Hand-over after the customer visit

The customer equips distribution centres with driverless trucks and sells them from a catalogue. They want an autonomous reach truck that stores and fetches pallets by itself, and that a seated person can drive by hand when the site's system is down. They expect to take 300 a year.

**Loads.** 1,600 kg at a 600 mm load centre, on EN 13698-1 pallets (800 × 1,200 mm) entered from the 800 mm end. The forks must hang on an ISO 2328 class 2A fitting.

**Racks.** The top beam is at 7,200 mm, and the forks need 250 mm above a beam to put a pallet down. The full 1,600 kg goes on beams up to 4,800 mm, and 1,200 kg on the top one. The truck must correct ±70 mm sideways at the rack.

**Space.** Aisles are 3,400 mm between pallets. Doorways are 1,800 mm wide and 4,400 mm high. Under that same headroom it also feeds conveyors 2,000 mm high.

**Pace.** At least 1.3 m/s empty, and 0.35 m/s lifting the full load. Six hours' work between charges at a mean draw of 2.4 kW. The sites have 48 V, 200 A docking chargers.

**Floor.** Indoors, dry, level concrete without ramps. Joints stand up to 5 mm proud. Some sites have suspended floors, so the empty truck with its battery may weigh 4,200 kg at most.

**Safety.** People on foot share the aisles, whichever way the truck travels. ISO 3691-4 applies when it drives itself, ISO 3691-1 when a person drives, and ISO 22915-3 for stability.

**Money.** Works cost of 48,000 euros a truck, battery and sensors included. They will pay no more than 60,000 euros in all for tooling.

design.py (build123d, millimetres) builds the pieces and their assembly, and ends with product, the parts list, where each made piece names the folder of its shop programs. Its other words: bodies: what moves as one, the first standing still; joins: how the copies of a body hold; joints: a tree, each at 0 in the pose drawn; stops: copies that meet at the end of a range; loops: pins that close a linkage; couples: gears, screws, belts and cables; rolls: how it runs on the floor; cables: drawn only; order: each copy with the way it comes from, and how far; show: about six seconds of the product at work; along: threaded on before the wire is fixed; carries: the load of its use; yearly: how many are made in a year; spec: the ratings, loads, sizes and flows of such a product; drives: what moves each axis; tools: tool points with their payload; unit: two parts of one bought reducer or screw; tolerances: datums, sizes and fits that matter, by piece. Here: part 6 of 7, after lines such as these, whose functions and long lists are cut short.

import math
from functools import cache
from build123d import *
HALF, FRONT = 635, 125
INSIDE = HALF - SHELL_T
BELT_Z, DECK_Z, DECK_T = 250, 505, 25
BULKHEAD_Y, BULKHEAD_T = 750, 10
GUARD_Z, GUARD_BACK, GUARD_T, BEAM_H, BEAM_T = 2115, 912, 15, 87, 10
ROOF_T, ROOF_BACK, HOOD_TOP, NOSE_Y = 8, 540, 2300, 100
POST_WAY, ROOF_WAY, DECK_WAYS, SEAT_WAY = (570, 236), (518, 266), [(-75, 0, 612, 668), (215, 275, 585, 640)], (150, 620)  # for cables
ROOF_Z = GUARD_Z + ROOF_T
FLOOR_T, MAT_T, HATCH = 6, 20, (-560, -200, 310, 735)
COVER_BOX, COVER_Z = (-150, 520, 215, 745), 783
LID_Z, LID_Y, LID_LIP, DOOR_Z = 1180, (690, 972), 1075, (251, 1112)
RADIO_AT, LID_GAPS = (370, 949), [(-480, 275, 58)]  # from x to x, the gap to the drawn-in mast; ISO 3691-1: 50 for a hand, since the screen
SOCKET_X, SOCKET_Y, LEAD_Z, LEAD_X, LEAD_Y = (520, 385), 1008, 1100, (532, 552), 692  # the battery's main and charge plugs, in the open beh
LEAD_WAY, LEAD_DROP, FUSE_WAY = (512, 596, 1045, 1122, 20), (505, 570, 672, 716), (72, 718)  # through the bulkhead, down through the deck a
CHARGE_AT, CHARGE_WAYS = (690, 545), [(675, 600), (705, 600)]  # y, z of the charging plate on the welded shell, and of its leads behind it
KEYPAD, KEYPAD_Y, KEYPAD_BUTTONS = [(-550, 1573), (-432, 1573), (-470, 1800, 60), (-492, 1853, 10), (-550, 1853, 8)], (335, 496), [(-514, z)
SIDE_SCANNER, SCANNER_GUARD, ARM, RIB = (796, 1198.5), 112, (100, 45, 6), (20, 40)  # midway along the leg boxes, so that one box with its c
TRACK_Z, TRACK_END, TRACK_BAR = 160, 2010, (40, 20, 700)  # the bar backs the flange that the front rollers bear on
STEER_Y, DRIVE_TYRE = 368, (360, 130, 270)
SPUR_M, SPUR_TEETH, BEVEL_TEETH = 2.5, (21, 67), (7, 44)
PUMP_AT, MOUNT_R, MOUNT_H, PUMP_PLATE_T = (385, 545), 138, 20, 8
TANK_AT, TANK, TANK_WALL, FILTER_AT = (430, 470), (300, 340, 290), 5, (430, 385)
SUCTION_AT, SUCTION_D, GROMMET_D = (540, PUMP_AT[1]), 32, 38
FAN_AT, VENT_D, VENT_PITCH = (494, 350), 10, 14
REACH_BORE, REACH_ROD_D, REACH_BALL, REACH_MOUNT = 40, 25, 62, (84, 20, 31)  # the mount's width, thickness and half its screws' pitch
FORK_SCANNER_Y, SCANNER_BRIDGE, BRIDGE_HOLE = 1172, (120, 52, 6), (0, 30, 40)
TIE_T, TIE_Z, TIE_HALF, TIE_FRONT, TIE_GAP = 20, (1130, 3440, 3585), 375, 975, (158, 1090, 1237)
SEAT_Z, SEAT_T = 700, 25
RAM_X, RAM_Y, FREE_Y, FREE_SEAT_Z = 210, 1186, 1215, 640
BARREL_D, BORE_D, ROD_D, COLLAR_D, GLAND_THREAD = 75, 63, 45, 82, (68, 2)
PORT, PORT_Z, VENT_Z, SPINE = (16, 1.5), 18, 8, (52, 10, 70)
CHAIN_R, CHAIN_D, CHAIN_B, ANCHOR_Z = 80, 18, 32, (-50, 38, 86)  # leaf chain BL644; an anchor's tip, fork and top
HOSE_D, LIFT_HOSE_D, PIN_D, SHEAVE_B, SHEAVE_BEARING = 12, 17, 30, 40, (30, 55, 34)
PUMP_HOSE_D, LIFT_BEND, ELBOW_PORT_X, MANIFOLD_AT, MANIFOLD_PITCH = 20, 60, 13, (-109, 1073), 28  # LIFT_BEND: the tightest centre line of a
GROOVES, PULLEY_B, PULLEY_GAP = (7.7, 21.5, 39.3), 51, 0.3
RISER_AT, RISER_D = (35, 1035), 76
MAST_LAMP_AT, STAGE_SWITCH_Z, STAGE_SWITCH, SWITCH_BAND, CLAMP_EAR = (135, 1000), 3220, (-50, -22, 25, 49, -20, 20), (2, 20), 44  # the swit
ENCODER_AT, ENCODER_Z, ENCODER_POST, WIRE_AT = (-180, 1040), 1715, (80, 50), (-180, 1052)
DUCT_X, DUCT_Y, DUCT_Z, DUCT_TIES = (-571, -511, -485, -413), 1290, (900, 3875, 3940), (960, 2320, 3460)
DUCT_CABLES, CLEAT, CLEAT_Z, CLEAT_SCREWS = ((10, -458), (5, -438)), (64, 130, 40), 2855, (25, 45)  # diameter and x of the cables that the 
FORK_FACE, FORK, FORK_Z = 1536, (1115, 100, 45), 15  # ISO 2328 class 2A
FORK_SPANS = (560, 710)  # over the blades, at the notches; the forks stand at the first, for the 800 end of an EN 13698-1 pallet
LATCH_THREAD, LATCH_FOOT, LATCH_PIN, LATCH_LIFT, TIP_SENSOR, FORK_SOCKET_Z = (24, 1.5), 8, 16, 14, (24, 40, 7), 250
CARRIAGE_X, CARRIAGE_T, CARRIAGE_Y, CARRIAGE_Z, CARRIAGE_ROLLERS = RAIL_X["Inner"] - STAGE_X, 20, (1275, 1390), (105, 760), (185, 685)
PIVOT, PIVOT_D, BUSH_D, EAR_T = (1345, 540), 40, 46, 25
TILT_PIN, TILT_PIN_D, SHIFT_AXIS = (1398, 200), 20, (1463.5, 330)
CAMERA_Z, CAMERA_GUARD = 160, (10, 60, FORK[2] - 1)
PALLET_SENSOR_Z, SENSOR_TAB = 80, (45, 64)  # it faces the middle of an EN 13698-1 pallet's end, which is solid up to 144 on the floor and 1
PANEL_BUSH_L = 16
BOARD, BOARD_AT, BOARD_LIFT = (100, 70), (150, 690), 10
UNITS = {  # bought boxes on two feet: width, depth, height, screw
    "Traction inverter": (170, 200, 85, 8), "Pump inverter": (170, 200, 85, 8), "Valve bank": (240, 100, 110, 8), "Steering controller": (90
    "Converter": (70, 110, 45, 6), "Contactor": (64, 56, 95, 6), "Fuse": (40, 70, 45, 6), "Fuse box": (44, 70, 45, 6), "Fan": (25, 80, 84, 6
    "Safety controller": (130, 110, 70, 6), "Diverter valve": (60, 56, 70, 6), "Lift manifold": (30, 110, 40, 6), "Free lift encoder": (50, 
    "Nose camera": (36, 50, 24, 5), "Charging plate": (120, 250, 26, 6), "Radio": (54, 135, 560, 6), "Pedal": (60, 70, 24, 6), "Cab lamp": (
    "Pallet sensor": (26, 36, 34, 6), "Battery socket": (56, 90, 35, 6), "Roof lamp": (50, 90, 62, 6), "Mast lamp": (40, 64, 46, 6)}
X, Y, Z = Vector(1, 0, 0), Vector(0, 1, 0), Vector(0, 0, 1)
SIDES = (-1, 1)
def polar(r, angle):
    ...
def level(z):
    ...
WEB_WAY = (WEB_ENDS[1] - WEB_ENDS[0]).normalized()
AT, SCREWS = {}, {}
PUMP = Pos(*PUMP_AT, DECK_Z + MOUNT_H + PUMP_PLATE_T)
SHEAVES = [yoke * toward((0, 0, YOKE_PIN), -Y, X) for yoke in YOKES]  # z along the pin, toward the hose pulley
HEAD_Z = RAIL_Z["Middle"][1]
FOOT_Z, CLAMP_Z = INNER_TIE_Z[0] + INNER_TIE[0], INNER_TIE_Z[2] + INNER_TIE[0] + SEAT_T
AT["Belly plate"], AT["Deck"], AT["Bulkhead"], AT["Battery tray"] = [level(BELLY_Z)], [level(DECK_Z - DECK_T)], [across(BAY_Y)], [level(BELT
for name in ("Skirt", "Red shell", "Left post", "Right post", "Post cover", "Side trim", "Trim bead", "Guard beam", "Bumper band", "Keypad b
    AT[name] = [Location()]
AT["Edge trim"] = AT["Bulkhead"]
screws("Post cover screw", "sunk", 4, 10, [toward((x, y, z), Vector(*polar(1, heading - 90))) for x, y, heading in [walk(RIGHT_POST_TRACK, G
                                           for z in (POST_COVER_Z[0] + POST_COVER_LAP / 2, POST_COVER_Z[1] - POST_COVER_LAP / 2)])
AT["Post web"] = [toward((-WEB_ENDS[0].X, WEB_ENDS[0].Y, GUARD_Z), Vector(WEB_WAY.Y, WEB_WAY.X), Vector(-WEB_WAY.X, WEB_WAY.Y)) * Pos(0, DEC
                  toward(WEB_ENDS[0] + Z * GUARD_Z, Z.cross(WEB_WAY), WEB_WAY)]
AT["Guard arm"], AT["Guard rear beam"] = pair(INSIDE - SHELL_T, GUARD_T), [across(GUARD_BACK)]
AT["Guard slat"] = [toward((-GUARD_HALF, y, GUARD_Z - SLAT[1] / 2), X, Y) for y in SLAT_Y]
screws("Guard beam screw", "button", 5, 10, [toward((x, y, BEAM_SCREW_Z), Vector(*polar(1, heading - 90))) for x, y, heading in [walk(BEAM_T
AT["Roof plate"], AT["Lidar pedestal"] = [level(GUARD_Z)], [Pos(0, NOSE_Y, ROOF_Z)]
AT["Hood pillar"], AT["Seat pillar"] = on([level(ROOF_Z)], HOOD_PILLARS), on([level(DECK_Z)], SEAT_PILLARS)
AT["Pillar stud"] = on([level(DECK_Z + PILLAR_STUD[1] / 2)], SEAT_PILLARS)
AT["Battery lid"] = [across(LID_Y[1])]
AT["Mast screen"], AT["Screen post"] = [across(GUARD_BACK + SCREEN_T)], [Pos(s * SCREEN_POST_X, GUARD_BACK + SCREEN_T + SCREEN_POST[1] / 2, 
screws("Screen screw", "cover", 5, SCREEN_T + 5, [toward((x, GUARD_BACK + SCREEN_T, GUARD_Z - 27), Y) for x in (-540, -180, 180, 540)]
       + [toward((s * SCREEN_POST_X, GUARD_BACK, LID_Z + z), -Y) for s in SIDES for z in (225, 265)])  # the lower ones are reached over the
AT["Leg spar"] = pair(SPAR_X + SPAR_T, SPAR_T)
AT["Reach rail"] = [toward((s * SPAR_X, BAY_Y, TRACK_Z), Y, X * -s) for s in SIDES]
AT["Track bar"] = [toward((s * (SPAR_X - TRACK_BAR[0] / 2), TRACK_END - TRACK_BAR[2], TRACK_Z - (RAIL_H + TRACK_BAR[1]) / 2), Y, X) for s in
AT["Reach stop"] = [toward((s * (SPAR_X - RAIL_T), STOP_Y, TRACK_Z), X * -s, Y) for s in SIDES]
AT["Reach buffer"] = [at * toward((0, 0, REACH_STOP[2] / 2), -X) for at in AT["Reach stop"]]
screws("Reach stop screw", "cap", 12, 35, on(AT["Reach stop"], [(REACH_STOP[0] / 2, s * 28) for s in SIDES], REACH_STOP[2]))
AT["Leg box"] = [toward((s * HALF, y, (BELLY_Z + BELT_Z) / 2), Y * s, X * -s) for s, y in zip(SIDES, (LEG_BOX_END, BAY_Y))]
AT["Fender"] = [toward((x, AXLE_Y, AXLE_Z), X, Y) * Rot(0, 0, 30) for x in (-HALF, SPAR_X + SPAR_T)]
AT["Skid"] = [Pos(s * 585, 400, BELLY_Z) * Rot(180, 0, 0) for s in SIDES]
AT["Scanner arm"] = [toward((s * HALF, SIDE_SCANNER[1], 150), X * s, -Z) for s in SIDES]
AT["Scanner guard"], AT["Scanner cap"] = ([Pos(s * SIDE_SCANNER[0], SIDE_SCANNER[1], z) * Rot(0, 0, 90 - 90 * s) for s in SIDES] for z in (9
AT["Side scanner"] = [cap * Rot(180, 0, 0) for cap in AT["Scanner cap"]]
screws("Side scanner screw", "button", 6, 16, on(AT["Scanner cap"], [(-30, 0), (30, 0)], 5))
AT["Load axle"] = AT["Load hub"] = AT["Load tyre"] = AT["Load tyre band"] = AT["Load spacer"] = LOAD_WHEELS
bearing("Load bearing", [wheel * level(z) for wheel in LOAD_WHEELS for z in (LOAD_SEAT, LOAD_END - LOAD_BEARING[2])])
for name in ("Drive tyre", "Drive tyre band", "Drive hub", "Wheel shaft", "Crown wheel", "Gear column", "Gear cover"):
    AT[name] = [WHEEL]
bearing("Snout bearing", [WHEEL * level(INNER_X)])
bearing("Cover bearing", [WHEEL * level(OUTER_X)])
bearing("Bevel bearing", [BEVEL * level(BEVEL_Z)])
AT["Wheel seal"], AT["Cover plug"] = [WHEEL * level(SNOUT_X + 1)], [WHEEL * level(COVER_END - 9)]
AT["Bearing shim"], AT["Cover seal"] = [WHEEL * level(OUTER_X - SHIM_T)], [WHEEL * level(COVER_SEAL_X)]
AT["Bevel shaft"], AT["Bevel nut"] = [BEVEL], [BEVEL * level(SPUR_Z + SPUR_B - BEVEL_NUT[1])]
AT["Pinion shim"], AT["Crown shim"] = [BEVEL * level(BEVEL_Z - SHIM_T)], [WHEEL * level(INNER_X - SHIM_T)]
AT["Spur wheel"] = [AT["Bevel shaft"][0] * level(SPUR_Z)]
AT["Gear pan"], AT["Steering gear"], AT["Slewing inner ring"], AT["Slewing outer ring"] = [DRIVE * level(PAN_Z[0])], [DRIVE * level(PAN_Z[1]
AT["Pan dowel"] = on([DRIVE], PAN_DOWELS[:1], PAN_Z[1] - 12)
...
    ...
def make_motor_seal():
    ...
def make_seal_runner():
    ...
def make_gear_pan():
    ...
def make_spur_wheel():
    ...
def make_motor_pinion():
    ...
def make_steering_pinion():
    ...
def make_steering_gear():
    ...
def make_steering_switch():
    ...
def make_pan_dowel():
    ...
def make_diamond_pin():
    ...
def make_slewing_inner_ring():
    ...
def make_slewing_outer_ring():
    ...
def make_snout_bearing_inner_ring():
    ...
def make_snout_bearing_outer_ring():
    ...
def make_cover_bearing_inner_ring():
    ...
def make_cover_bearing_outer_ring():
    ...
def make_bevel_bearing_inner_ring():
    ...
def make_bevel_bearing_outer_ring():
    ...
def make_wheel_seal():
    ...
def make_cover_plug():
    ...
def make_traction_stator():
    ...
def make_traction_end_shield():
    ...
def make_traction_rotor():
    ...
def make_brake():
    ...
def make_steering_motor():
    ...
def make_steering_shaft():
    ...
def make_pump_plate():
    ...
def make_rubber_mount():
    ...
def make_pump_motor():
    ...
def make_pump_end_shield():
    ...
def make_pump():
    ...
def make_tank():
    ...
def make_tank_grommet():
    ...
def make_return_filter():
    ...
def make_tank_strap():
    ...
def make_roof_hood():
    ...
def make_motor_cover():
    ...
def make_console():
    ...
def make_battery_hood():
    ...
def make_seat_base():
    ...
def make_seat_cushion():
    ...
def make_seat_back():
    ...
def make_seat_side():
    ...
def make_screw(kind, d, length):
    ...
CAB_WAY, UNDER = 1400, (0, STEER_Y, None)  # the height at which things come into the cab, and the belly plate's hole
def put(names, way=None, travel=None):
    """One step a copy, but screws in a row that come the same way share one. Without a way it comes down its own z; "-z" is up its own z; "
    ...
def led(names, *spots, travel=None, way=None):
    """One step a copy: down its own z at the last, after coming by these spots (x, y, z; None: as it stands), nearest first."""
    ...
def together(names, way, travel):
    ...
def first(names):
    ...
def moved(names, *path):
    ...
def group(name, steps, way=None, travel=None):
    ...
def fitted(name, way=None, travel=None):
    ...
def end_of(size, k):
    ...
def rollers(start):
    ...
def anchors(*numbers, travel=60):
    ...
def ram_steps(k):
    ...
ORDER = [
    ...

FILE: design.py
    *group("keypad", first("Keypad housing") + put("Keypad button", travel=20) + put("Panel nut 5-7", travel=15)), *moved("@keypad", (0, -20, 0), (150, 0, 0)), *led("Keypad screw", (-500, None, None), (None, None, CAB_WAY), travel=200), *fitted("Cab lamp"),
    *led("Roof lamp, Roof lamp screw", (0, None, None), travel=200), *put("Trim bead", Z, 30), *fitted("Post cover", -Y), *put("Guard beam screw"),
    *fitted("Computer"), *fitted("Safety controller"), *fitted("Nose camera"), *fitted("Corner sensor"), *fitted("Beacon"), *put("Roof hood", Z, 200), *put("Roof hood screw"), *put("Lidar sleeve", travel=10), *fitted("Lidar"),
    *put("Battery", X, 1300), *[step for k in (1, 2) for step in together(f"Battery socket {k}, Battery plug {k}", Z, 200)], *put("Battery socket screw"), *put("Left door", -X), *put("Right door", X), *put("Door screw"), *fitted("Charging plate"), *fitted("Side scanner", -Z, 140),
    *group("bumper", first("Bumper plate 1") + put("Bumper band, Bumper pad, Bumper rib, Bumper plate 2", Z) + put("Safety edge", -Y, 700) + fitted("Front scanner", Y, 120), -Y, 700), *put("Bumper screw"),
    # the reach carriage rolls in from the legs' tips
    *[step for k in (1, 2) for step in together(f"Reach barrel {k}, Reach rod {k}, Reach mount {k}", Y, 150)], *put("Reach barrel screw"),
    *group("reach carriage", [
        *first("Reach floor"), *put("Reach side plate, Reach cross plate, Mast cheek, Scanner bridge", Z, 200),
        *[step for k in (1, 2) for step in group(f"clevis {k}", first(f"Reach lug {k}") + put(f"Upper reach ear {k}, Lower reach ear {k}", -Y), Z, 200)],
        *put("Reach box top", Z, 200), *rollers(1), *put("Cable bushing 6", travel=15), *fitted("Fork scanner", -Z, 120),
        *group("scanner shoe", first("Scanner shoe") + put("Shoe web", Z), -Z, 60), *put("Shoe screw")], Y, 1300),
    *put("Reach pin", Z, 130), *fitted("Reach stop"), *led("Reach buffer", (0, None, None), travel=15), *put("Battery bolt"),
    # the mast is built aside and lowered between the cheeks
    *group("mast", [
        *first("Ram seat"), *put("Outer rail", Y, 160), *put("Outer tie 1-2", -Y, 160), *put("Foot stiffener, Lower stiffener, Upper stiffener", "out", 80), *put("Seat gusset", -Y, 200),
        *put("Tie corner", Z), *put("Top tie", -Y, 160), *put("Riser", Z, 2600), *put("Encoder post, Encoder plate", -Y),
        *put("Duct tie, Duct head", -X), *put("Duct post, Cable duct", Y), *put("Post plug", Z, 20), *put("Post grommet", travel=12), *fitted("Duct cleat"), *fitted("Height encoder"), *fitted("Lift manifold"), *anchors(1, 2, travel=220),
        *group("left ram", ram_steps(1), Z, 3000), *group("right ram", ram_steps(2), Z, 3000), *put("Ram base screw 1-2"), *put("Burst valve, Bleed screw", travel=20),
        *put("Stage switch", -X), *moved("Stage switch band", (45, 0, 0), (0, -250, 0)), *fitted("Mast lamp"),
        *group("middle stage", first("Head plate") + put("Head band, Left middle rail, Right middle rail", -Z) + put("Hat tie, Middle foot tie", -Y) + rollers(5) + fitted("Stage target"), Z, 3900), *put("Yoke screw"),
        *group("inner stage", first("Left inner rail") + put("Inner foot tie, Inner tie, Right inner rail", X) + put("Free lift seat, Free lift clamp", Z) + put("Free lift spine", -Y, 120) + rollers(9)
               + anchors(5) + fitted("Free lift encoder") + group("free lift ram", ram_steps(3)) + moved("@free lift ram", (0, 0, 1000), (0, -250, 0)) + put("Ram base screw 3")
               + put("Burst valve elbow, Breather 1", travel=20), Z, 3900),
        *put("Guide pad, Guide pad washer, Guide pad screw"), *put("Anchor angle", -Y), *put("Anchor angle bolt"), *anchors(3, 4),

        *group("fork carriage", [
            *first("Carriage base"), *put("Carriage plate", "out"), *put("Carriage top", Z), *put("Carriage rib", Y, 90), *rollers(13), *anchors(6), *fitted("Diverter valve"),
            *moved("Tilt key", (0, 0, 15), (0, 150, 0)), *moved("Tilt barrel, Tilt rod", (0, 0, 15), (0, 150, 0)), *put("Tilt barrel screw"),
            *group("tilt frame", first("Tilt frame") + put("Tilt ear, Tilt lug", -Y) + put("Tilt bush", "-z", 30), Y, 150), *put("Pivot pin", -X, 340), *end_of("Large", 4),
            *group("tilt pin", first("Tilt pin") + put("Tilt slipper 2", X, 20)), *moved("@tilt pin", (102, 0, 0), (0, -250, 0)), *moved("Tilt slipper 1", (-60, 0, 0), (0, -250, 0)),
            *group("apron", first("Apron") + put("Fork bar, Apron hook, Lower apron hook", -Y) + put("Camera guard") + put("Slide liner", X, 500) + put("Liner screw"), X, 700),
            *moved("Shift barrel, Shift rod", (-34, 0, 0), (0, 80, 0)), *put("Shift barrel screw, Shift rod screw"), *fitted("Pallet camera"), *fitted("Pallet sensor"),
            *[step for k, s in enumerate(SIDES, 1) for step in together(f"Fork {k}, Fork tip sensor {k}", X * s, 200) + together(f"Latch body {k}, Latch pin {k}", Z, 160)],
            *group("backrest", first("Load backrest") + put("Backrest rail, Backrest bar", Y), Z, 320), *put("Backrest screw")], -Z, 800)], Z, 700),
    *put("Mast bolt"), *put("Mast dowel", travel=40),
]


# ================================================================ chains, hoses and cables
def cable(d, finish, *way, bend=None):
    """A run through corners (x, y, z) or (x, y, z, radius); a body's name says what carries the corners after it."""
    body, corners = "frame", []
    for item in way:
        if isinstance(item, str):
            body = item
        else:
            x, y, z, *r = item
            corners.append((body, Vector(x, y, z), r[0] if r else bend or 3.1 * d))
    through = [(corners[0][0], corners[0][1], corners[1][1] - corners[0][1])]
    for (_, before, _), (body, here, r), (_, after, _) in zip(corners, corners[1:], corners[2:]):
        a, b = (here - before).normalized(), (after - here).normalized()
        half = math.acos(max(-1, min(1, a.dot(b)))) / 2
        stops = [(here, a)]
        if half > 0.001:
            stops = [(here - a * r * math.tan(half), a), (here + (b - a).normalized() * (r / math.cos(half) - r), a + b), (here + b * r * math.tan(half), b)]
        through += [(body, point, heading) for point, heading in stops if (point - through[-1][1]).length > 0.5]
    through.append((corners[-1][0], corners[-1][1], corners[-1][1] - corners[-2][1]))
    return {"d": d, "finish": finish, "through": [[on_body, [round(v, 2) for v in point], [round(v, 4) for v in heading.normalized()]] for on_body, point, heading in through]}


PLUS, MINUS, PHASE, LEAD, HOSE, CHAIN = "red rubber", "black rubber", "orange rubber", "dark grey rubber", "black rubber", "blackened steel"
MAIN_TOP, FREE_TOP = SHEAVES[0].position.Z + CHAIN_R, SHEAVES[2].position.Z + CHAIN_R
PUMP_PORT_Z, ELBOW_Y, BATTERY_CABLE_D = PUMP.position.Z - 85, FREE_Y - BARREL_D / 2 - 25, 18
STUD_Y, CEILING = BULKHEAD_Y - 97, 2250  # the inverters' studs, and the runs under the roof hood
PUMP_CABLE_D, TRACTION_CABLE_D, PLUG_Y, WIRE_EXTENSION = 16, 14, SOCKET_Y - UNITS["Battery socket"][0] / 2, 650


def over_main(side, y, start):
    """From the outer stage over a main sheave or pulley, and down again."""
    return [(side * (RAM_X + CHAIN_R), y, start), "middle stage", (side * (RAM_X + CHAIN_R), y, MAIN_TOP, CHAIN_R), (side * (RAM_X - CHAIN_R), y, MAIN_TOP, CHAIN_R), "inner stage"]


def over_free(x):
    return ["free lift head", (x, FREE_Y - CHAIN_R, FREE_TOP, CHAIN_R), (x, FREE_Y + CHAIN_R, FREE_TOP, CHAIN_R), "fork carriage"]


def main_groove(k):
    return RAM_Y - PULLEY_Z - GROOVES[k]


def reach_loop(x, z, up):
    """Through the bulkhead, in a loop that the reach draws out, and up behind the battery at x = up."""
    return [(x, 770, z), (x, 849, z), (-305, 849, z), "mast", (-305, 974, z), (up, 974, z), (up, 1099, z)]


def up_the_riser(dx, dy, k, side=1, foot=1100):
    at, y, z = (RISER_AT[0] + dx, RISER_AT[1] + dy), main_groove(k), TIE_Z[1] + 56 + 14 * k
    return [(*at, foot), (*at, z), (side * (RAM_X + CHAIN_R), y, z), *over_main(side, y, TIE_Z[2] + TIE_T)]


def over_manifold(k, z, y=MANIFOLD_AT[1]):
    """Above port k of the four in its top."""
    return MANIFOLD_AT[0] + MANIFOLD_PITCH * (k - 1.5), y, z


def up_the_post(k, z, end):
    """From the foot of the right post to a socket on the roof."""
    off = Vector(*polar(13, 45 * k)) if k < 8 else Vector()
    post, roof, turn = Vector(*POST_WAY) + off, Vector(*ROOF_WAY) + off, GUARD_Z - 45 + off.dot(Z.cross(-WEB_WAY))
    return [post + Z * z, post + Z * turn, roof + Z * turn, roof + Z * (CEILING + 4 * k), (*end, CEILING + 4 * k), (*end, ROOF_Z + 72)]


def to_board(k, x, y, z):
    """Up through the deck at x, y and into the driver board's plug k."""
    return [(x, y, z), (x, y, 600 + 7 * k), *onto_board(k, 600 + 7 * k)]


def onto_board(k, z):
    x = BOARD_AT[0] - 36 + 8 * k
    return [(x, 626, z), (x, 626, DECK_Z + 20), (x, BOARD_AT[1] - 30, DECK_Z + 20)]


def onto_fuse_box(k, z):
    return [(272 + 14 * k, 705, z), (272 + 14 * k, 705, DECK_Z + 55)]


def to_safety(k):
    return 206 + 4.5 * k, 370


def from_battery(k, z):
    """From pole k of the main plug, under the lid, through the bulkhead, and down beside the motor cover to z under the deck."""
    x = SOCKET_X[0] - 15 + 30 * k
    return [(x, PLUG_Y, LEAD_Z), (x, 920, LEAD_Z), (LEAD_X[k], 850, LEAD_Z + 35), (LEAD_X[k], 780, LEAD_Z), (LEAD_X[k], LEAD_Y, LEAD_Z), (LEAD_X[k], LEAD_Y, z)]


def charge_lead(k):
    """From pole k of the charge plug, under the main leads, through the bulkhead, and out through the post to the charging plate."""
    x, z, (y, way) = SOCKET_X[1] - 15 + 30 * k, LEAD_Z - 18 - 18 * k, CHARGE_WAYS[k]
    return [(x, PLUG_Y, LEAD_Z), (x, 860 + 30 * k, LEAD_Z), (577, 860, z), (577, y, z), (577, y, way), (HALF, y, way)]


def from_deck(k, z):
    """From under the motor cover, down through the deck and up the post to the safety controller."""
    x = 236 + 4 * k
    return [(x, 634, z), (x, 634, 446), (560, 655, 446), *up_the_post(k, 446, to_safety(k))]


def from_mast(k, x, z, up):
    """From the safety controller, down the post, along the bulkhead and through the reach loop."""
    return [*up_the_post(k, 405, to_safety(k))[::-1], (590, 650, 405), (590, 728, z), (x, 728, z), *reach_loop(x, z, up)]


# Leaf chains BL644, 127 kN each, drawn as round runs of their plates' height
CHAINS = [cable(CHAIN_D, CHAIN, "mast", *over_main(s, RAM_Y, TIE_Z[1] + TIE_T + ANCHOR_Z[2]), (s * (RAM_X - CHAIN_R), RAM_Y, FOOT_Z + ANCHOR_Z[2])) for s in SIDES]
CHAINS += [cable(CHAIN_D, CHAIN, "inner stage", (0, FREE_Y - CHAIN_R, CLAMP_Z + ANCHOR_Z[2]), *over_free(0), (0, FREE_Y + CHAIN_R, CARRIAGE_Z[1] + ANCHOR_Z[2]))]
# At full lift the height encoder has 4663 of its 5000 drawn out, and the free lift encoder, under its extension, 1417 of 1500.
WIRE_EYE = (-34, 1200, SHEAVES[2].position.Z - 10)
WIRE_CLIP = (-42.5, 1167, WIRE_EYE[2] - WIRE_EXTENSION)
DRAW_WIRES = [cable(1, "steel", "mast", (*WIRE_AT, ENCODER_Z + 222), "middle stage", (*WIRE_AT, HEAD_Z)),
              cable(1, "steel", "inner stage", (-43, 1165, CLAMP_Z + 92), "free lift head", WIRE_CLIP), cable(1, "steel", "free lift head", WIRE_CLIP, WIRE_EYE)]
# Oil, 40 l/min, relief at 190 bar: tank -> pump -> valve bank -> return filter -> tank. One spool feeds the lift, one the reach, one the diverter valve for tilt and shift.
# With the rated load the free lift moves at 120 bar and the main rams at 146, so the forks rise before the mast does; the hoses between them lose 13 bar with oil at 20 C.
# Hoses that flex are thermoplastic mast hose for 210 bar: two DN10 side by side for the lift (least bend radius 51; 71 on the pulleys, 54 in the reach loop), DN6 for tilt and shift (32).
# The pump's DN12 hoses run straight between swept steel elbows.
# Hose ends, clips, the conduit round the battery cables and the drag chain that carries the reach loop are not drawn
HOSES = [
    cable(SUCTION_D, HOSE, (*SUCTION_AT, 110), (*SUCTION_AT, PUMP_PORT_Z, 80), (PUMP_AT[0] + 52, PUMP_AT[1], PUMP_PORT_Z)),  # a moulded elbow
    cable(PUMP_HOSE_D, HOSE, (PUMP_AT[0] - 62, PUMP_AT[1], PUMP_PORT_Z), (260, PUMP_AT[1], PUMP_PORT_Z), (260, 685, 312), (196, 685, 312)),  # pressure
    cable(PUMP_HOSE_D, HOSE, (196, 685, 268), (268, 685, 268), (268, 560, 390), (310, FILTER_AT[1], 405), (FILTER_AT[0] - 44, FILTER_AT[1], 405)),  # return
    *[cable(10, HOSE, (-30, y, 226), (-30, y, z), (s * 110, y, z), (s * 200, end, z), (s * 290, end, TRACK_Z), (s * (-REACH_X - REACH_BORE / 2 - 5), end, TRACK_Z)) for y, z, end in ((665, 120, 675), (705, 120, 715)) for s in SIDES],  # reach, teed to both cylinders
    *[cable(LIFT_HOSE_D, HOSE, (150, y, 226), (150, y, z), *reach_loop(150, z, x), (x, 1099, top), over_manifold(k, top, 1099), over_manifold(k, 850, 1099), over_manifold(k, 770), over_manifold(k, SEAT_Z + 40), bend=LIFT_BEND)
      for k, y, z, x, top in ((0, 665, 142, 18, 945), (1, 705, 159, -1, 925))],  # lift
    *[cable(HOSE_D, HOSE, "mast", (MANIFOLD_AT[0] + s * UNITS["Lift manifold"][1] / 2, MANIFOLD_AT[1], SEAT_Z + 24), (s * RAM_X, MANIFOLD_AT[1], SEAT_Z + PORT_Z), (s * RAM_X, RAM_Y - BARREL_D / 2 - 26, SEAT_Z + PORT_Z)) for s in SIDES],
    # Runs cross from the main pulleys to the middle at the inner stage's foot: all that is higher passes through the hat tie.
    *[cable(LIFT_HOSE_D, HOSE, "mast", over_manifold(k, SEAT_Z + 40), over_manifold(k, 830), (RISER_AT[0] + dx, MANIFOLD_AT[1], 990), (RISER_AT[0] + dx, MANIFOLD_AT[1], 1055), *up_the_riser(dx, dy, 2, s, 1115),
            (s * (RAM_X - CHAIN_R), main_groove(2), 225), *[(s * ELBOW_PORT_X, y, z) for y, z in ((1145, 225), (1145, 330), (ELBOW_Y, 500), (ELBOW_Y, FREE_SEAT_Z + PORT_Z - 26))], bend=LIFT_BEND)
      for k, s, dx, dy in ((2, -1, -23, 12), (3, 1, -5, 25))],  # free lift, one over each main pulley
    *[cable(HOSE_D, HOSE, (25, y, 226), (25, y, z), *reach_loop(25, z, x), (x, 1099, 1062), *up_the_riser(x - RISER_AT[0], 0, k), (RAM_X - CHAIN_R, main_groove(k), foot), (PULLEY_Z + GROOVES[k], FREE_Y - CHAIN_R, foot),
            *over_free(PULLEY_Z + GROOVES[k]), (PULLEY_Z + GROOVES[k], FREE_Y + CHAIN_R, 905), (72 + 14 * k, 1322, 860), (72 + 14 * k, 1322, CARRIAGE_Z[1] + 70))
      for k, y, z, x, foot in ((0, 665, 174, 47, 282), (1, 705, 186, 60, 302))],  # tilt and shift, to the diverter valve
    *[cable(8, HOSE, "fork carriage", (62, y, 800), (x, y, 800), (x, y, 650), (x, 1300, 600), (x, 1300, 330), (2 * x, end, 290), (2 * x, end, TILT_PIN[1] + 50)) for x, y, end in ((-6, 1338, 1290), (6, 1338, 1330))],
    *[cable(8, HOSE, "fork carriage", (62, 1356, z), (x, 1356, z), (x, 1356, 680), (x, 1385, 620), (x, 1385, 440), "tilt frame", (x, 1420, 440), (x, 1458.5, 440), (x, 1458.5, 390), (4 * x, 1459, 356)) for x, z in ((-10, 815), (10, 790))],
]

# Supply rails
#   48 V, 500 A for the 20 s of a lift: battery -> plug, the disconnect -> fuse -> contactor -> inverters; 95 mm2. No pole is on the frame.
#     Pump inverter: 280 A at the rated lift, 550 A a phase at the peak, 70 mm2. Traction inverter: 160 A rated, 450 A a phase at the peak, 50 mm2.
#   48 V, 5 A: fuse -> fuse box -> key switch -> the converter's enable and the inverters' key inputs, which precharge their capacitors; the contactor closes only once they report them full.
#   48 V, 200 A: charging plate -> charge plug -> the battery's own fused charge switch, which keeps the contacts dead until a charger is found; 50 mm2.
#   48 V, 50 A: contactor -> fuse box -> steering controller (45 A); 6 mm2.  48 V, 15 A: fuse -> fuse box -> converter, off without the key; 2.5 mm2. Both return by the fuse box's minus bar.
#   24 V, 16 A: converter -> driver board; 2.5 mm2. The board fuses each branch: 4 A the coil rail, 5 A sensors, fan and horn,
#     and in the trunk up the right post 7 A the safety controller and computer, and 7 A the safety controller's outputs.
# Motors: traction and pump on three phases from their inverters, their encoders on the inverters' sockets; steering motor, brake and encoder on the steering controller.
# Spool coils, lock valve and horn: the driver board's self-protected low-side switches. Tilt and shift encoders, draw wires, diverter valve, pallet camera, console and inverters: CAN and 24 V from the board.
# Fork tip sensors and pallet sensor: the diverter valve's I/O module; they stop reach and travel.
# Safety controller, in, each by its own lead: stop buttons, safety edges, four scanners, both steering switches, the traction encoder's second channel, the contactor's mirror contact, the stage switch,
#   the seat switch's second contact, and as pairs of 4-20 mA that must agree the two reach encoders and the two load sensors. By CANopen Safety: both draw wires, which give the forks' height between them.
# Safety controller, out, each by its own lead: the brake's plus, safe torque off of the traction inverter and of the pump inverter, the contactor's coil, and the board's coil rail, which feeds all valves of the bank.
#   A scanner or edge takes the torque off both motors, closes the brake and drops the coil rail: the spools centre and the lock valve shuts, so reach, lift, lowering, tilt and shift stop too.
#   A stop button also drops the contactor. A welded contactor bars the restart. The horn isn't on the coil rail.
#   While the mast or the forks move, the fork scanner's field runs along both legs, and so covers the way into the gap between mast and battery.
# The safety controller keeps these limits by the same outputs: the load chart, and forks first 0.6 m/s at most, 0.3 while the lowered forks shade the fork scanner or the mast is run out.
#   Forks first, it holds them lifted by 150 or more, and lets them down only at the pallet's place.
#   A pair that disagrees, or a stage switch that belies the mast's height, counts as the worse state.
# Lidar, nose camera and radio: the computer. Corner sensors, beacon, cab, roof and mast lamps and keypad: the safety controller.
POWER = [
    cable(BATTERY_CABLE_D, PLUS, *from_battery(0, 444), (400, FUSE_WAY[1], 444), (*FUSE_WAY, 444), (*FUSE_WAY, DECK_Z + 64), (13, 699, DECK_Z + 64)),
    cable(BATTERY_CABLE_D, PLUS, (-27, 700, DECK_Z + 59), (-27, 700, 690), (-69, 560, 690), (-69, 560, DECK_Z + 109)),
    cable(BATTERY_CABLE_D, PLUS, (-101, 560, DECK_Z + 109), (-101, 560, 745), (-20, 646, 745), (-20, 646, 390), (-140, 590, 355), (-265, 590, 355), (-265, STUD_Y, 355)),
    cable(TRACTION_CABLE_D, PLUS, (-265, STUD_Y + 3, 346), (-265, 625, 280), (-445, 625, 280), (-445, STUD_Y + 3, 346)),
    cable(BATTERY_CABLE_D, MINUS, *from_battery(1, 426), (400, FUSE_WAY[1], 426), (20, FUSE_WAY[1], 426), (-70, 680, 420), (-190, 580, 325), (-305, 580, 325), (-305, STUD_Y, 352)),
    cable(TRACTION_CABLE_D, MINUS, (-305, STUD_Y, 358), (-305, 560, 375), (-485, 560, 375), (-485, STUD_Y, 358)),
    *[cable(TRACTION_CABLE_D, PHASE, (-505 + 40 * k, STUD_Y, 405), (-505 + 40 * k, 570 + 16 * k, 405), (-350, 570 + 16 * k, 445), (-220, 570 + 16 * k, 445), (-130, 624 + 16 * k, 435), (-50, 624 + 16 * k, 435),
            (-50, 624 + 16 * k, 625 + 18 * k), (25 * k - 25, 530, 625), (25 * k - 25, STEER_Y + 112, 625)) for k in range(3)],
    *[cable(PUMP_CABLE_D, PHASE, (-325 + 40 * k, STUD_Y, 405), (-325 + 40 * k, 568 + 17 * k, 405), (-140, 604, 380 + 17 * k), (120, 604, 380 + 17 * k), (228, 596 + 16 * k, 380 + 17 * k), (228, 596 + 16 * k, 585),
            (PUMP_AT[0] - 130, 520 + 25 * k, 675)) for k in range(3)],
    cable(6, PLUS, (-27, 708, DECK_Z + 53), (-27, 728, DECK_Z + 53), (-27, 728, 640), *onto_fuse_box(0, 640)),
    cable(7, PLUS, (-101, 552, DECK_Z + 105), (-101, 510, 645), (100, 515, 668), (190, 680, 680), *onto_fuse_box(1, 680)),
    cable(7, MINUS, (-305, STUD_Y, 348), (-305, 622, 340), (266, 622, 350), (266, 612, 660), *onto_fuse_box(2, 660)),
    cable(5, LEAD, *[(AT["Key switch"][0] * level(-z)).position for z in (PANEL_BUSH_L, 70)], (-573, 663, 1050), (-573, 663, 850), (-543, 711, 720), (-543, 711, 462), (-200, 662, 462), (-36, 662, 462), (-36, 662, 760), *onto_fuse_box(0, 760)),  # key switch, there and back
    cable(5, LEAD, *onto_fuse_box(4, 620)[::-1], (256, 634, 620), (256, 634, 310), (-260, 628, 310), (-260, 663, 292)),  # key inputs; the bus lead takes it on to the traction inverter
    cable(9, LEAD, *onto_fuse_box(3, 700)[::-1], (135, 555, 700), (135, 555, DECK_Z + 57)),  # steering supply, both poles
    cable(9, PHASE, (160, 555, DECK_Z + 57), (160, 555, 660), (160, 430, 660), (212, 371, 660)),
    cable(7, LEAD, *onto_fuse_box(4, 720)[::-1], (36, 580, 720), (36, 580, DECK_Z + 47)),  # converter supply, both poles
    cable(4, LEAD, *onto_board(5.5, 735)[::-1], (190, 470, 735), (330, 410, 735), (400, 300, 735), (FAN_AT[0], 330, 735), (FAN_AT[0], 330, DECK_Z + 84)),  # fan
    cable(7, LEAD, (54, 580, DECK_Z + 47), (54, 580, 590), *onto_board(0, 590)),  # the board's supply, both poles
    *[cable(TRACTION_CABLE_D, finish, *charge_lead(k)) for k, finish in enumerate((PLUS, MINUS))],
]
SIGNALS = [  # the leads to the driver board end at its row of plugs, not each on its own pin
    cable(5, LEAD, (-53, 575, 580), (-15, 575, 580), (0, 615, 597), *from_deck(-0.5, 597)),  # contactor coil
    cable(5, LEAD, (95, 685, 395), (95, 685, 455), (180, 650, 455), *to_board(2, 250, 630, 455)),  # valve coils and pressure sensors
    *[cable(5, LEAD, (x, 685, 395), (x, 685, 425), (x + gap, 685, 425), (x + gap, 685, 395)) for x, gap in ((-26, 47), (29, 62), (99, 51))],
    cable(5, LEAD, (150, 728, 390), (150, 728, 413), (150, 690, 413), (150, 690, 395)),  # lock valve
    *[cable(4, LEAD, (x, 728, 390), (x, 728, z), (x + 30, 741, z), (290, 741, z), (310, 668, z), (565, 655, z), *up_the_post(k, z, to_safety(k))) for k, x, z in ((1.25, 90, 410), (1.75, 116, 404))],  # load sensors
    cable(5, LEAD, (-100, 715, 400), (-100, 675, 400), (-70, 660, 462), *to_board(3, -12, 655, 462)),  # horn
    cable(5, LEAD, (-270, 663, 288), (-270, 615, 288), (-120, 610, 300), (-70, 622, 452), *to_board(4, -30, 620, 468)),  # inverters' bus
    cable(5, LEAD, (-295, 663, 288), (-295, 632, 288), (-445, 632, 288), (-445, 663, 288)),
    cable(6, LEAD, (-465, 663, 288), (-465, 560, 288), (-240, 560, 464), (-66, 645, 464), (-66, 645, 740), (0, 520, 750), (0, STEER_Y + 66, 750)),  # brake
    cable(5, LEAD, (-482, 663, 288), (-482, 545, 288), (-240, 545, 455), (-66, 655, 455), (-66, 655, 715), (0, 520, 700), (0, STEER_Y + 96, 700)),  # traction encoder
    cable(5, LEAD, (-282, 663, 288), (-282, 603, 288), (200, 606, 300), (262, 600, 420), (245, 600, 735), (PUMP_AT[0] - 110, PUMP_AT[1] + 28, 750)),  # pump encoder
    cable(5, LEAD, (168, 555, DECK_Z + 57), (168, 555, 635), *onto_board(5, 635)),  # steering bus
    *[cable(5, LEAD, (x, 690, TRACK_Z + 25), (x, 690, z), (x + 60, 738, z), (600, 738, z), (600, 650, 395), *up_the_post(k, 395, to_safety(k))) for k, x, z in ((2.25, REACH_X, 214), (2.75, -REACH_X, 222))],  # reach encoders
    cable(5, LEAD, (-465, 410, DECK_Z + FLOOR_T), (-465, 410, 470), (-470, 620, 470), (-470, 620, DECK_Z + FLOOR_T)),  # pedals
    cable(5, LEAD, (-461, 620, DECK_Z + FLOOR_T), (-461, 620, 472), *to_board(7, -52, 622, 472)),
    cable(4, LEAD, (*SEAT_WAY, COVER_Z), (*SEAT_WAY, 700), (152, 626, 660), (152, 626, DECK_Z + 28), (152, BOARD_AT[1] - 30, DECK_Z + 28)),  # seat switch
    cable(4, LEAD, (SEAT_WAY[0] + 4, SEAT_WAY[1], COVER_Z), (SEAT_WAY[0] + 4, SEAT_WAY[1], 710), *from_deck(2.5, 710)),  # its second contact
    cable(5, LEAD, (AT["Display"][0] * level(-PANEL_BUSH_L)).position, (AT["Display"][0] * level(-70)).position, (-570, 660, 1050), (-570, 660, 850), (-540, 715, 720), (-540, 715, 468), *to_board(8, -30, 660, 468)),  # console
    *[cable(4, LEAD, *[(AT[name][0] * level(-z)).position for name, z in ((a, PANEL_BUSH_L), (a, 58), (b, 58), (b, PANEL_BUSH_L))]) for a, b in (("Display", "Joystick"), ("Display", "Steering sensor"))],
    cable(4, LEAD, (-INSIDE, 455, 1146), (-560, 455, 1146), (-566, 660, 1146), (-566, 660, 850), (-534, 715, 720), (-534, 715, 474), (-420, 560, 474), (-200, 180, 466), (330, 185, 466), *up_the_post(0, 466, to_safety(0))),  # left stop button
    cable(4, LEAD, (AT["Cab stop button"][0] * level(-PANEL_BUSH_L)).position, (AT["Cab stop button"][0] * level(-32)).position, (0, 820, 1215), (0, 820, 1120), (290, 764.5, 1100), (322, 764.5, 1050), (322, 764.5, 420), (322, 700, 420), (575, 660, 440), *up_the_post(1, 440, to_safety(1))),
    cable(6, LEAD, (*RADIO_AT, LID_Z), (*RADIO_AT, 1120), (336, 764.5, 1120), (336, 764.5, 412), (336, 690, 412), (585, 670, 430), *up_the_post(2, 430, (-75, 385))),  # radio
    cable(8, LEAD, (BOARD_AT[0] + 36, BOARD_AT[1] - 30, DECK_Z + 22), (BOARD_AT[0] + 36, 622, DECK_Z + 22), (186, 622, 600), (262, 625, 600), (262, 625, 452), (560, 650, 452), *up_the_post(8, 452, to_safety(11))),  # trunk
    cable(6, LEAD, (0, 118, 100), (0, 155, 100), (300, 190, 100), *up_the_post(3, 100, to_safety(2))),  # front scanner
    *[cable(4, LEAD, (90, 14.6, edge.position.Z), (90, 50, edge.position.Z), (90, 95, 140 + 3 * s), (90, 165, 140 + 3 * s), *up_the_post(4.5 + s / 2, 140, to_safety(3.5 + s / 2))) for s, edge in zip(SIDES, AT["Safety edge"])],
    cable(6, LEAD, (SIDE_SCANNER[0] - 48, SIDE_SCANNER[1], 127), (580, SIDE_SCANNER[1], 127), (580, 850, TRACK_Z), (580, 700, TRACK_Z), (600, 660, 420), *up_the_post(6, 420, to_safety(5))),
    cable(4, LEAD, (690, SIDE_SCANNER[1], 150), (690, SIDE_SCANNER[1], 133), (586, SIDE_SCANNER[1], 133), (586, 850, TRACK_Z), (586, 700, TRACK_Z), (608, 660, 412), *up_the_post(7, 412, to_safety(6))),
    *[cable(d, LEAD, *start, (x, 850, TRACK_Z), (x, 700, TRACK_Z), (x, 700, z), (-420, 560, z), (-200, 180, z), (330, 185, z), *up_the_post(k, z, to_safety(k))) for d, x, z, k, start in (
        (6, -580, 459, 5.25, [(48 - SIDE_SCANNER[0], SIDE_SCANNER[1], 127), (-580, SIDE_SCANNER[1], 127)]),
        (4, -586, 454, 6.25, [(-690, SIDE_SCANNER[1], 150), (-690, SIDE_SCANNER[1], 133), (-586, SIDE_SCANNER[1], 133)]))],  # left scanner, and the stop button on its arm
    *[cable(4, LEAD, *start, *up_the_post(k - 5.5, z, to_safety(k))) for k, z, start in (
        (7, 1146, [(INSIDE, 455, 1146), (560, 455, 1146), (AT["Post web"][1] * Pos(150, GUARD_Z - 1146, 30)).position, (AT["Post web"][1] * Pos(150, GUARD_Z - 1146, -14)).position]),
        (8, 1850, [(AT["Post web"][1] * Pos(x, GUARD_Z - 1775, z)).position for x, z in ((35, 20), (60, 20), (60, -20))]))],  # right stop button, cab lamp
    cable(4, LEAD, (-514, KEYPAD_Y[0] + PANEL_BUSH_L, 1717), (-514, 420, 1717), (-514, 460, 1750), (-514, 520, 1750), (-520, 514, 1950), (-520, 514, CEILING), (*to_safety(9), CEILING), (*to_safety(9), ROOF_Z + 72)),
    *[cable(4, LEAD, (-514, KEYPAD_Y[0] + PANEL_BUSH_L, 1717 + 5 * s), (-514, 380, 1717 + 5 * s), (-514, 380, z), (-514, KEYPAD_Y[0] + PANEL_BUSH_L, z)) for s, (_, z) in zip(SIDES, KEYPAD_BUTTONS[::2])],
    *[cable(4, LEAD, (x, y, ROOF_Z + 25 + dz), (x, 385, ROOF_Z + 25 + dz), (math.copysign(540, x), 385, ROOF_Z + 25 + dz), (math.copysign(380, x), 385, CEILING - 20), (*to_safety(10), CEILING - 20), (*to_safety(10), ROOF_Z + 72))
      for x, y, dz in ((-612, 359, 0), (612, 359, -2), (614, 431, 2))],  # corner sensors, beacon
    cable(6, LEAD, (*to_safety(1), ROOF_Z + 72), (*to_safety(1), CEILING - 15), (-85, 370, CEILING - 15), (-85, 370, ROOF_Z + 72)),  # the computer's supply and bus

    cable(5, LEAD, (0, NOSE_Y, HOOD_TOP), (0, NOSE_Y, ROOF_Z + 64), (0, 200, ROOF_Z + 64), (-75, 280, CEILING - 15), (-75, 352, CEILING - 15), (-75, 352, ROOF_Z + 72)),  # lidar
    cable(4, LEAD, (0, NOSE_Y - 4, GUARD_Z - 14), (0, NOSE_Y + 12, GUARD_Z - 14), (0, NOSE_Y + 12, ROOF_Z + 56), (0, 210, ROOF_Z + 56), (-92, 280, CEILING - 20), (-92, 352, CEILING - 20), (-92, 352, ROOF_Z + 72)),  # nose camera
    cable(5, LEAD, (248, 354, 756), (248, 400, 756), (145, 470, 756), (145, 555, 700), (145, 555, DECK_Z + 57)),  # steering encoder and brake
    cable(4, LEAD, (-53, 548, 590), (-15, 548, 590), (100, 620, 610), *from_deck(0.5, 610)),  # mirror contact
    cable(5, LEAD, (20, STEER_Y + 63, 750), (60, 540, 750), *from_deck(3.5, 690)),  # the brake's plus
    cable(4, LEAD, (20, STEER_Y + 100, 715), (60, 540, 715), *from_deck(4.5, 670)),  # safe speed
    *[cable(4, LEAD, (at * level(16)).position, (at * level(75)).position, (85, 510, DECK_Z + 75), (110, 600, DECK_Z + 75), *from_deck(k, DECK_Z + 75)) for k, at in zip((5.5, 6.5), AT["Steering switch"])],
    cable(4, LEAD, (-455, 663, 288), (-455, 618, 270), (240, 618, 270), (262, 665, 400), (560, 660, 430), *up_the_post(7.5, 430, to_safety(7.5))),  # safe torque off, traction
    cable(4, LEAD, (-305, 663, 288), (-305, 624, 262), (240, 624, 262), (272, 660, 392), (560, 655, 424), *up_the_post(7.25, 424, to_safety(7.25))),  # safe torque off, pump
    cable(6, LEAD, *from_mast(8.5, 120, 207, -30), (-30, 1095, 100), (-30, FORK_SCANNER_Y - 48, 100)),  # fork scanner
    cable(4, LEAD, (440, 470, GUARD_Z - 20), (512, 272, GUARD_Z - 20), (512, 272, CEILING - 8), (*to_safety(8), CEILING - 8), (*to_safety(8), ROOF_Z + 72)),  # roof lamp
    # up the mast
    *[cable(4, LEAD, *from_mast(3.25 + dx / 10, 160, 194, 71 + dx), (71 + dx, 1099, 1062), (RISER_AT[0] + 10 + dx, RISER_AT[1] + 24, 1110), (RISER_AT[0] + 10 + dx, RISER_AT[1] + 24, end[0][2]), *end)
      for dx, end in ((0, [(MAST_LAMP_AT[0], y, TIE_Z[2] + 45) for y in (RISER_AT[1] + 24, MAST_LAMP_AT[1] + 20)]),
                      (5, [(RAM_X - 60, 1094, TIE_Z[1] + 40), (RAM_X - 60, 1094, STAGE_SWITCH_Z), *[(RAM_X + STAGE_SWITCH[0] + 5, y, STAGE_SWITCH_Z) for y in (1115, RAM_Y + STAGE_SWITCH[2])]]))],  # mast lamp, stage switch
    cable(8, LEAD, (BOARD_AT[0] + 28, BOARD_AT[1] - 30, DECK_Z + 30), (BOARD_AT[0] + 28, 622, DECK_Z + 30), (178, 622, 615), (240, 628, 615), (240, 628, 200), (170, 690, 200), *reach_loop(170, 200, 33), (33, 1099, 1170),
          (-112, 1099, 1260), (-112, 1099, 1700), (-112, 1105, 1750), (-112, 1105, 1790), (-112, ENCODER_AT[1] + 40, 1790)),
    *[cable(d, LEAD, "mast", (ENCODER_AT[0] - 96, ENCODER_AT[1], z), (x, ENCODER_AT[1], z), (x, DUCT_Y + 20, z), (x, DUCT_Y + 20, z + 1500), (x, main_groove(k), z + 1500), (-RAM_X - CHAIN_R, main_groove(k), z + 1500), *over_main(-1, main_groove(k), TIE_Z[2] + TIE_T), *end)
      for d, x, k, z, end in (
          (*DUCT_CABLES[0], 1, 1800, [(CHAIN_R - RAM_X, main_groove(1), 315), (-60, 1120, 315), (PULLEY_Z + GROOVES[2], 1120, 315), (PULLEY_Z + GROOVES[2], FREE_Y - CHAIN_R, 420),
                               *over_free(PULLEY_Z + GROOVES[2]), (PULLEY_Z + GROOVES[2], FREE_Y + CHAIN_R, 910), (108, 1322, 865), (108, 1322, CARRIAGE_Z[1] + 70)]),
          (*DUCT_CABLES[1], 0, 1830, [(CHAIN_R - RAM_X, main_groove(0), 322), (-72, main_groove(0), 322), (-72, 1180, 420), (-72, 1180, 700), (-70, FREE_Y, 900), (-70, FREE_Y, CLAMP_Z + 45), (-70, FREE_Y - 40, CLAMP_Z + 45)]))],
    cable(4, LEAD, "fork carriage", (62, 1347, 780), (0, 1347, 780), (0, 1347, 650), (0, 1312, 600), (0, 1312, TILT_PIN[1] + 50)),  # tilt encoder
    *[cable(4, LEAD, "fork carriage", (62, 1350, 772), (x, 1350, 772), (x, 1350, 690), (x, 1378, 620), (x, 1378, 412), *end) for x, end in (
        (14, ["tilt frame", (14, 1410, 412), (14, 1459, 412), (14, 1459, 356)]),  # shift encoder
        *[(x, ["tilt frame", (x, 1410, 412), (x, 1459, 412), (x, 1459, 378), (x, 1514, 378), (s * 110, 1514, 360), "apron", (s * 110, 1514, over), (to, 1514, top + 30), (to, 1514, top)])
          for x, s, to, over, top in ((-14, -1, -30, 240, CAMERA_Z + 19), (20, 1, 10, PALLET_SENSOR_Z + 42, PALLET_SENSOR_Z + 12))])],  # pallet camera, pallet sensor
    *[cable(4, LEAD, f"{side} fork", (s * (FORK_SPANS[0] / 2 - FORK[1] + 10), 1513.5, FORK_SOCKET_Z), (s * 155, 1513.5, FORK_SOCKET_Z), "apron", (s * 155, 1506, 340), (s * 125, 1506, 340),
            *[(s * x, 1506, PALLET_SENSOR_Z + z) for x, z in ((125, 42), (10, 42), (10, 12))])
      for side, s in zip(("left", "right"), SIDES)],  # fork tips, with a loop for setting the forks; they share the pallet sensor's lead
]
CABLES = CHAINS + DRAW_WIRES + HOSES + POWER + SIGNALS


def hinge(name, on_body, moves, at, axis, **more):
    return {"name": name, "type": "hinge", "on": on_body, "moves": moves, "at": list(at), "axis": list(axis), **more}


def slide(name, on_body, moves, at, axis, travel, **more):
    return {"name": name, "type": "slide", "on": on_body, "moves": moves, "at": list(at), "axis": list(axis), "range": list(travel), **more}


def thrust(bore, bar, rod=0):
    return round(math.pi / 40 * (bore ** 2 - rod ** 2) * bar, -2)


GEARING = SPUR_TEETH[1] / SPUR_TEETH[0] * BEVEL_TEETH[1] / BEVEL_TEETH[0]
WORKING, RELIEF = 160, 190  # bar
TILT_ARM = (PIVOT[1] - TILT_PIN[1]) / 1000


if __name__ == "__main__":
    assembly = Compound(children=[
        AT["Belly plate"][0] * make_belly_plate(),  # Belly plate-1
        AT["Deck"][0] * make_deck(),  # Deck-1
        AT["Drive plate"][0] * make_drive_plate(),  # Drive plate-1
        AT["Traction sleeve"][0] * make_traction_sleeve(),  # Traction sleeve-1
        AT["Steering sleeve"][0] * make_steering_sleeve(),  # Steering sleeve-1
        *[at * make_screw(*SCREWS["Drive plate screw"]) for at in AT["Drive plate screw"]],  # Drive plate screw
        AT["Bulkhead"][0] * make_bulkhead(),  # Bulkhead-1
        AT["Battery tray"][0] * make_battery_tray(),  # Battery tray-1
        AT["Skirt"][0] * make_skirt(),  # Skirt-1
        AT["Red shell"][0] * make_red_shell(),  # Red shell-1
        AT["Left post"][0] * make_left_post(),  # Left post-1
        AT["Right post"][0] * make_right_post(),  # Right post-1
        AT["Post cover"][0] * make_post_cover(),  # Post cover-1
        *[at * make_screw(*SCREWS["Post cover screw"]) for at in AT["Post cover screw"]],  # Post cover screw
        AT["Side trim"][0] * make_side_trim(),  # Side trim-1
        AT["Trim bead"][0] * make_trim_bead(),  # Trim bead-1
        AT["Guard beam"][0] * make_guard_beam(),  # Guard beam-1
        *[at * make_screw(*SCREWS["Guard beam screw"]) for at in AT["Guard beam screw"]],  # Guard beam screw
        AT["Bumper band"][0] * make_bumper_band(),  # Bumper band-1
        AT["Keypad bracket"][0] * make_keypad_bracket(),  # Keypad bracket-1
        AT["Motor cover"][0] * make_motor_cover(),  # Motor cover-1
        AT["Roof hood"][0] * make_roof_hood(),  # Roof hood-1
        AT["Battery hood"][0] * make_battery_hood(),  # Battery hood-1
        AT["Console"][0] * make_console(),  # Console-1
        AT["Seat base"][0] * make_seat_base(),  # Seat base-1
        AT["Seat cushion"][0] * make_seat_cushion(),  # Seat cushion-1
        AT["Seat back"][0] * make_seat_back(),  # Seat back-1
        AT["Seat side"][0] * make_seat_side(),  # Seat side-1
        AT["Edge trim"][0] * make_edge_trim(),  # Edge trim-1
        *[at * make_post_web() for at in AT["Post web"]],  # Post web
        *[at * make_guard_arm() for at in AT["Guard arm"]],  # Guard arm
        AT["Guard rear beam"][0] * make_guard_rear_beam(),  # Guard rear beam-1
        *[at * make_guard_slat() for at in AT["Guard slat"]],  # Guard slat
        AT["Roof plate"][0] * make_roof_plate(),  # Roof plate-1
        AT["Lidar pedestal"][0] * make_lidar_pedestal(),  # Lidar pedestal-1
        *[at * make_hood_pillar() for at in AT["Hood pillar"]],  # Hood pillar
        *[at * make_seat_pillar() for at in AT["Seat pillar"]],  # Seat pillar

        *[at * make_pillar_stud() for at in AT["Pillar stud"]],  # Pillar stud
        AT["Battery lid"][0] * make_battery_lid(),  # Battery lid-1
        AT["Mast screen"][0] * make_mast_screen(),  # Mast screen-1
        *[at * make_screen_post() for at in AT["Screen post"]],  # Screen post
        *[at * make_screw(*SCREWS["Screen screw"]) for at in AT["Screen screw"]],  # Screen screw
        *[at * make_leg_spar() for at in AT["Leg spar"]],  # Leg spar
        *[at * make_reach_rail() for at in AT["Reach rail"]],  # Reach rail
        *[at * make_track_bar() for at in AT["Track bar"]],  # Track bar
        *[at * make_reach_stop() for at in AT["Reach stop"]],  # Reach stop
        *[at * make_reach_buffer() for at in AT["Reach buffer"]],  # Reach buffer
        *[at * make_screw(*SCREWS["Reach stop screw"]) for at in AT["Reach stop screw"]],  # Reach stop screw
        *[at * make_leg_box() for at in AT["Leg box"]],  # Leg box
        *[at * make_fender() for at in AT["Fender"]],  # Fender
        *[at * make_skid() for at in AT["Skid"]],  # Skid
        *[at * make_scanner_arm() for at in AT["Scanner arm"]],  # Scanner arm
        *[at * make_scanner_guard() for at in AT["Scanner guard"]],  # Scanner guard
        *[at * make_scanner_cap() for at in AT["Scanner cap"]],  # Scanner cap
        *[at * make_side_scanner() for at in AT["Side scanner"]],  # Side scanner
        *[at * make_screw(*SCREWS["Side scanner screw"]) for at in AT["Side scanner screw"]],  # Side scanner screw
        *[at * make_load_axle() for at in AT["Load axle"]],  # Load axle
        *[at * make_load_hub() for at in AT["Load hub"]],  # Load hub
        *[at * make_load_tyre() for at in AT["Load tyre"]],  # Load tyre
        *[at * make_load_tyre_band() for at in AT["Load tyre band"]],  # Load tyre band
        *[at * make_load_spacer() for at in AT["Load spacer"]],  # Load spacer
        *[at * make_load_bearing_inner_ring() for at in AT["Load bearing inner ring"]],  # Load bearing inner ring
        *[at * make_load_bearing_outer_ring() for at in AT["Load bearing outer ring"]],  # Load bearing outer ring
        AT["Drive tyre"][0] * make_drive_tyre(),  # Drive tyre-1
        AT["Drive tyre band"][0] * make_drive_tyre_band(),  # Drive tyre band-1
        AT["Drive hub"][0] * make_drive_hub(),  # Drive hub-1
        AT["Wheel shaft"][0] * make_wheel_shaft(),  # Wheel shaft-1
        AT["Crown wheel"][0] * make_crown_wheel(),  # Crown wheel-1
        AT["Gear column"][0] * make_gear_column(),  # Gear column-1
        AT["Gear cover"][0] * make_gear_cover(),  # Gear cover-1
        AT["Snout bearing inner ring"][0] * make_snout_bearing_inner_ring(),  # Snout bearing inner ring-1
        AT["Snout bearing outer ring"][0] * make_snout_bearing_outer_ring(),  # Snout bearing outer ring-1
        AT["Cover bearing inner ring"][0] * make_cover_bearing_inner_ring(),  # Cover bearing inner ring-1
        AT["Cover bearing outer ring"][0] * make_cover_bearing_outer_ring(),  # Cover bearing outer ring-1
        AT["Bevel bearing inner ring"][0] * make_bevel_bearing_inner_ring(),  # Bevel bearing inner ring-1
        AT["Bevel bearing outer ring"][0] * make_bevel_bearing_outer_ring(),  # Bevel bearing outer ring-1
        AT["Wheel seal"][0] * make_wheel_seal(),  # Wheel seal-1
        AT["Cover plug"][0] * make_cover_plug(),  # Cover plug-1
        AT["Bearing shim"][0] * make_bearing_shim(),  # Bearing shim-1
        AT["Cover seal"][0] * make_cover_seal(),  # Cover seal-1
        AT["Bevel shaft"][0] * make_bevel_shaft(),  # Bevel shaft-1
        AT["Bevel nut"][0] * make_bevel_nut(),  # Bevel nut-1
        AT["Pinion shim"][0] * make_pinion_shim(),  # Pinion shim-1
        AT["Crown shim"][0] * make_crown_shim(),  # Crown shim-1
        AT["Spur wheel"][0] * make_spur_wheel(),  # Spur wheel-1
        AT["Gear pan"][0] * make_gear_pan(),  # Gear pan-1
        AT["Neck seal"][0] * make_neck_seal(),  # Neck seal-1
        *[at * make_screw_seal() for at in AT["Screw seal"]],  # Screw seal
        AT["Lid seal"][0] * make_lid_seal(),  # Lid seal-1
        AT["Motor seal"][0] * make_motor_seal(),  # Motor seal-1
        AT["Seal runner"][0] * make_seal_runner(),  # Seal runner-1
        AT["Steering gear"][0] * make_steering_gear(),  # Steering gear-1
        AT["Slewing inner ring"][0] * make_slewing_inner_ring(),  # Slewing inner ring-1
        AT["Slewing outer ring"][0] * make_slewing_outer_ring(),  # Slewing outer ring-1
        AT["Pan dowel"][0] * make_pan_dowel(),  # Pan dowel-1
        AT["Diamond pin"][0] * make_diamond_pin(),  # Diamond pin-1
        AT["Traction stator"][0] * make_traction_stator(),  # Traction stator-1
        AT["Traction end shield"][0] * make_traction_end_shield(),  # Traction end shield-1
        AT["Traction rotor"][0] * make_traction_rotor(),  # Traction rotor-1
        AT["Brake"][0] * make_brake(),  # Brake-1
        AT["Motor pinion"][0] * make_motor_pinion(),  # Motor pinion-1
        AT["Steering motor"][0] * make_steering_motor(),  # Steering motor-1
        AT["Steering shaft"][0] * make_steering_shaft(),  # Steering shaft-1
        AT["Steering pinion"][0] * make_steering_pinion(),  # Steering pinion-1
        AT["Gear key"][0] * make_gear_key(),  # Gear key-1
        *[at * make_oil_plug() for at in AT["Oil plug"]],  # Oil plug
        *[at * make_steering_switch() for at in AT["Steering switch"]],  # Steering switch
        *[at * make_screw(*SCREWS["Wheel bolt"]) for at in AT["Wheel bolt"]],  # Wheel bolt
        *[at * make_screw(*SCREWS["Gear cover screw"]) for at in AT["Gear cover screw"]],  # Gear cover screw
        *[at * make_screw(*SCREWS["Neck screw"]) for at in AT["Neck screw"]],  # Neck screw
        *[at * make_screw(*SCREWS["Pan screw"]) for at in AT["Pan screw"]],  # Pan screw
        *[at * make_screw(*SCREWS["Inner slewing screw"]) for at in AT["Inner slewing screw"]],  # Inner slewing screw
        *[at * make_screw(*SCREWS["Outer slewing screw"]) for at in AT["Outer slewing screw"]],  # Outer slewing screw
        *[at * make_screw(*SCREWS["Traction motor screw"]) for at in AT["Traction motor screw"]],  # Traction motor screw
        *[at * make_screw(*SCREWS["Brake screw"]) for at in AT["Brake screw"]],  # Brake screw
        *[at * make_screw(*SCREWS["Steering motor screw"]) for at in AT["Steering motor screw"]],  # Steering motor screw
        AT["Pump plate"][0] * make_pump_plate(),  # Pump plate-1
        AT["Pump motor"][0] * make_pump_motor(),  # Pump motor-1
        AT["Pump end shield"][0] * make_pump_end_shield(),  # Pump end shield-1
        AT["Pump"][0] * make_pump(),  # Pump-1
        *[at * make_rubber_mount() for at in AT["Rubber mount"]],  # Rubber mount
        *[at * make_screw(*SCREWS["Mount screw"]) for at in AT["Mount screw"]],  # Mount screw
        *[at * make_screw(*SCREWS["Pump motor screw"]) for at in AT["Pump motor screw"]],  # Pump motor screw
        *[at * make_screw(*SCREWS["Pump screw"]) for at in AT["Pump screw"]],  # Pump screw
        AT["Tank"][0] * make_tank(),  # Tank-1
        AT["Return filter"][0] * make_return_filter(),  # Return filter-1
        AT["Tank grommet"][0] * make_tank_grommet(),  # Tank grommet-1
        AT["Tank strap"][0] * make_tank_strap(),  # Tank strap-1
        *[at * make_screw(*SCREWS["Strap screw"]) for at in AT["Strap screw"]],  # Strap screw
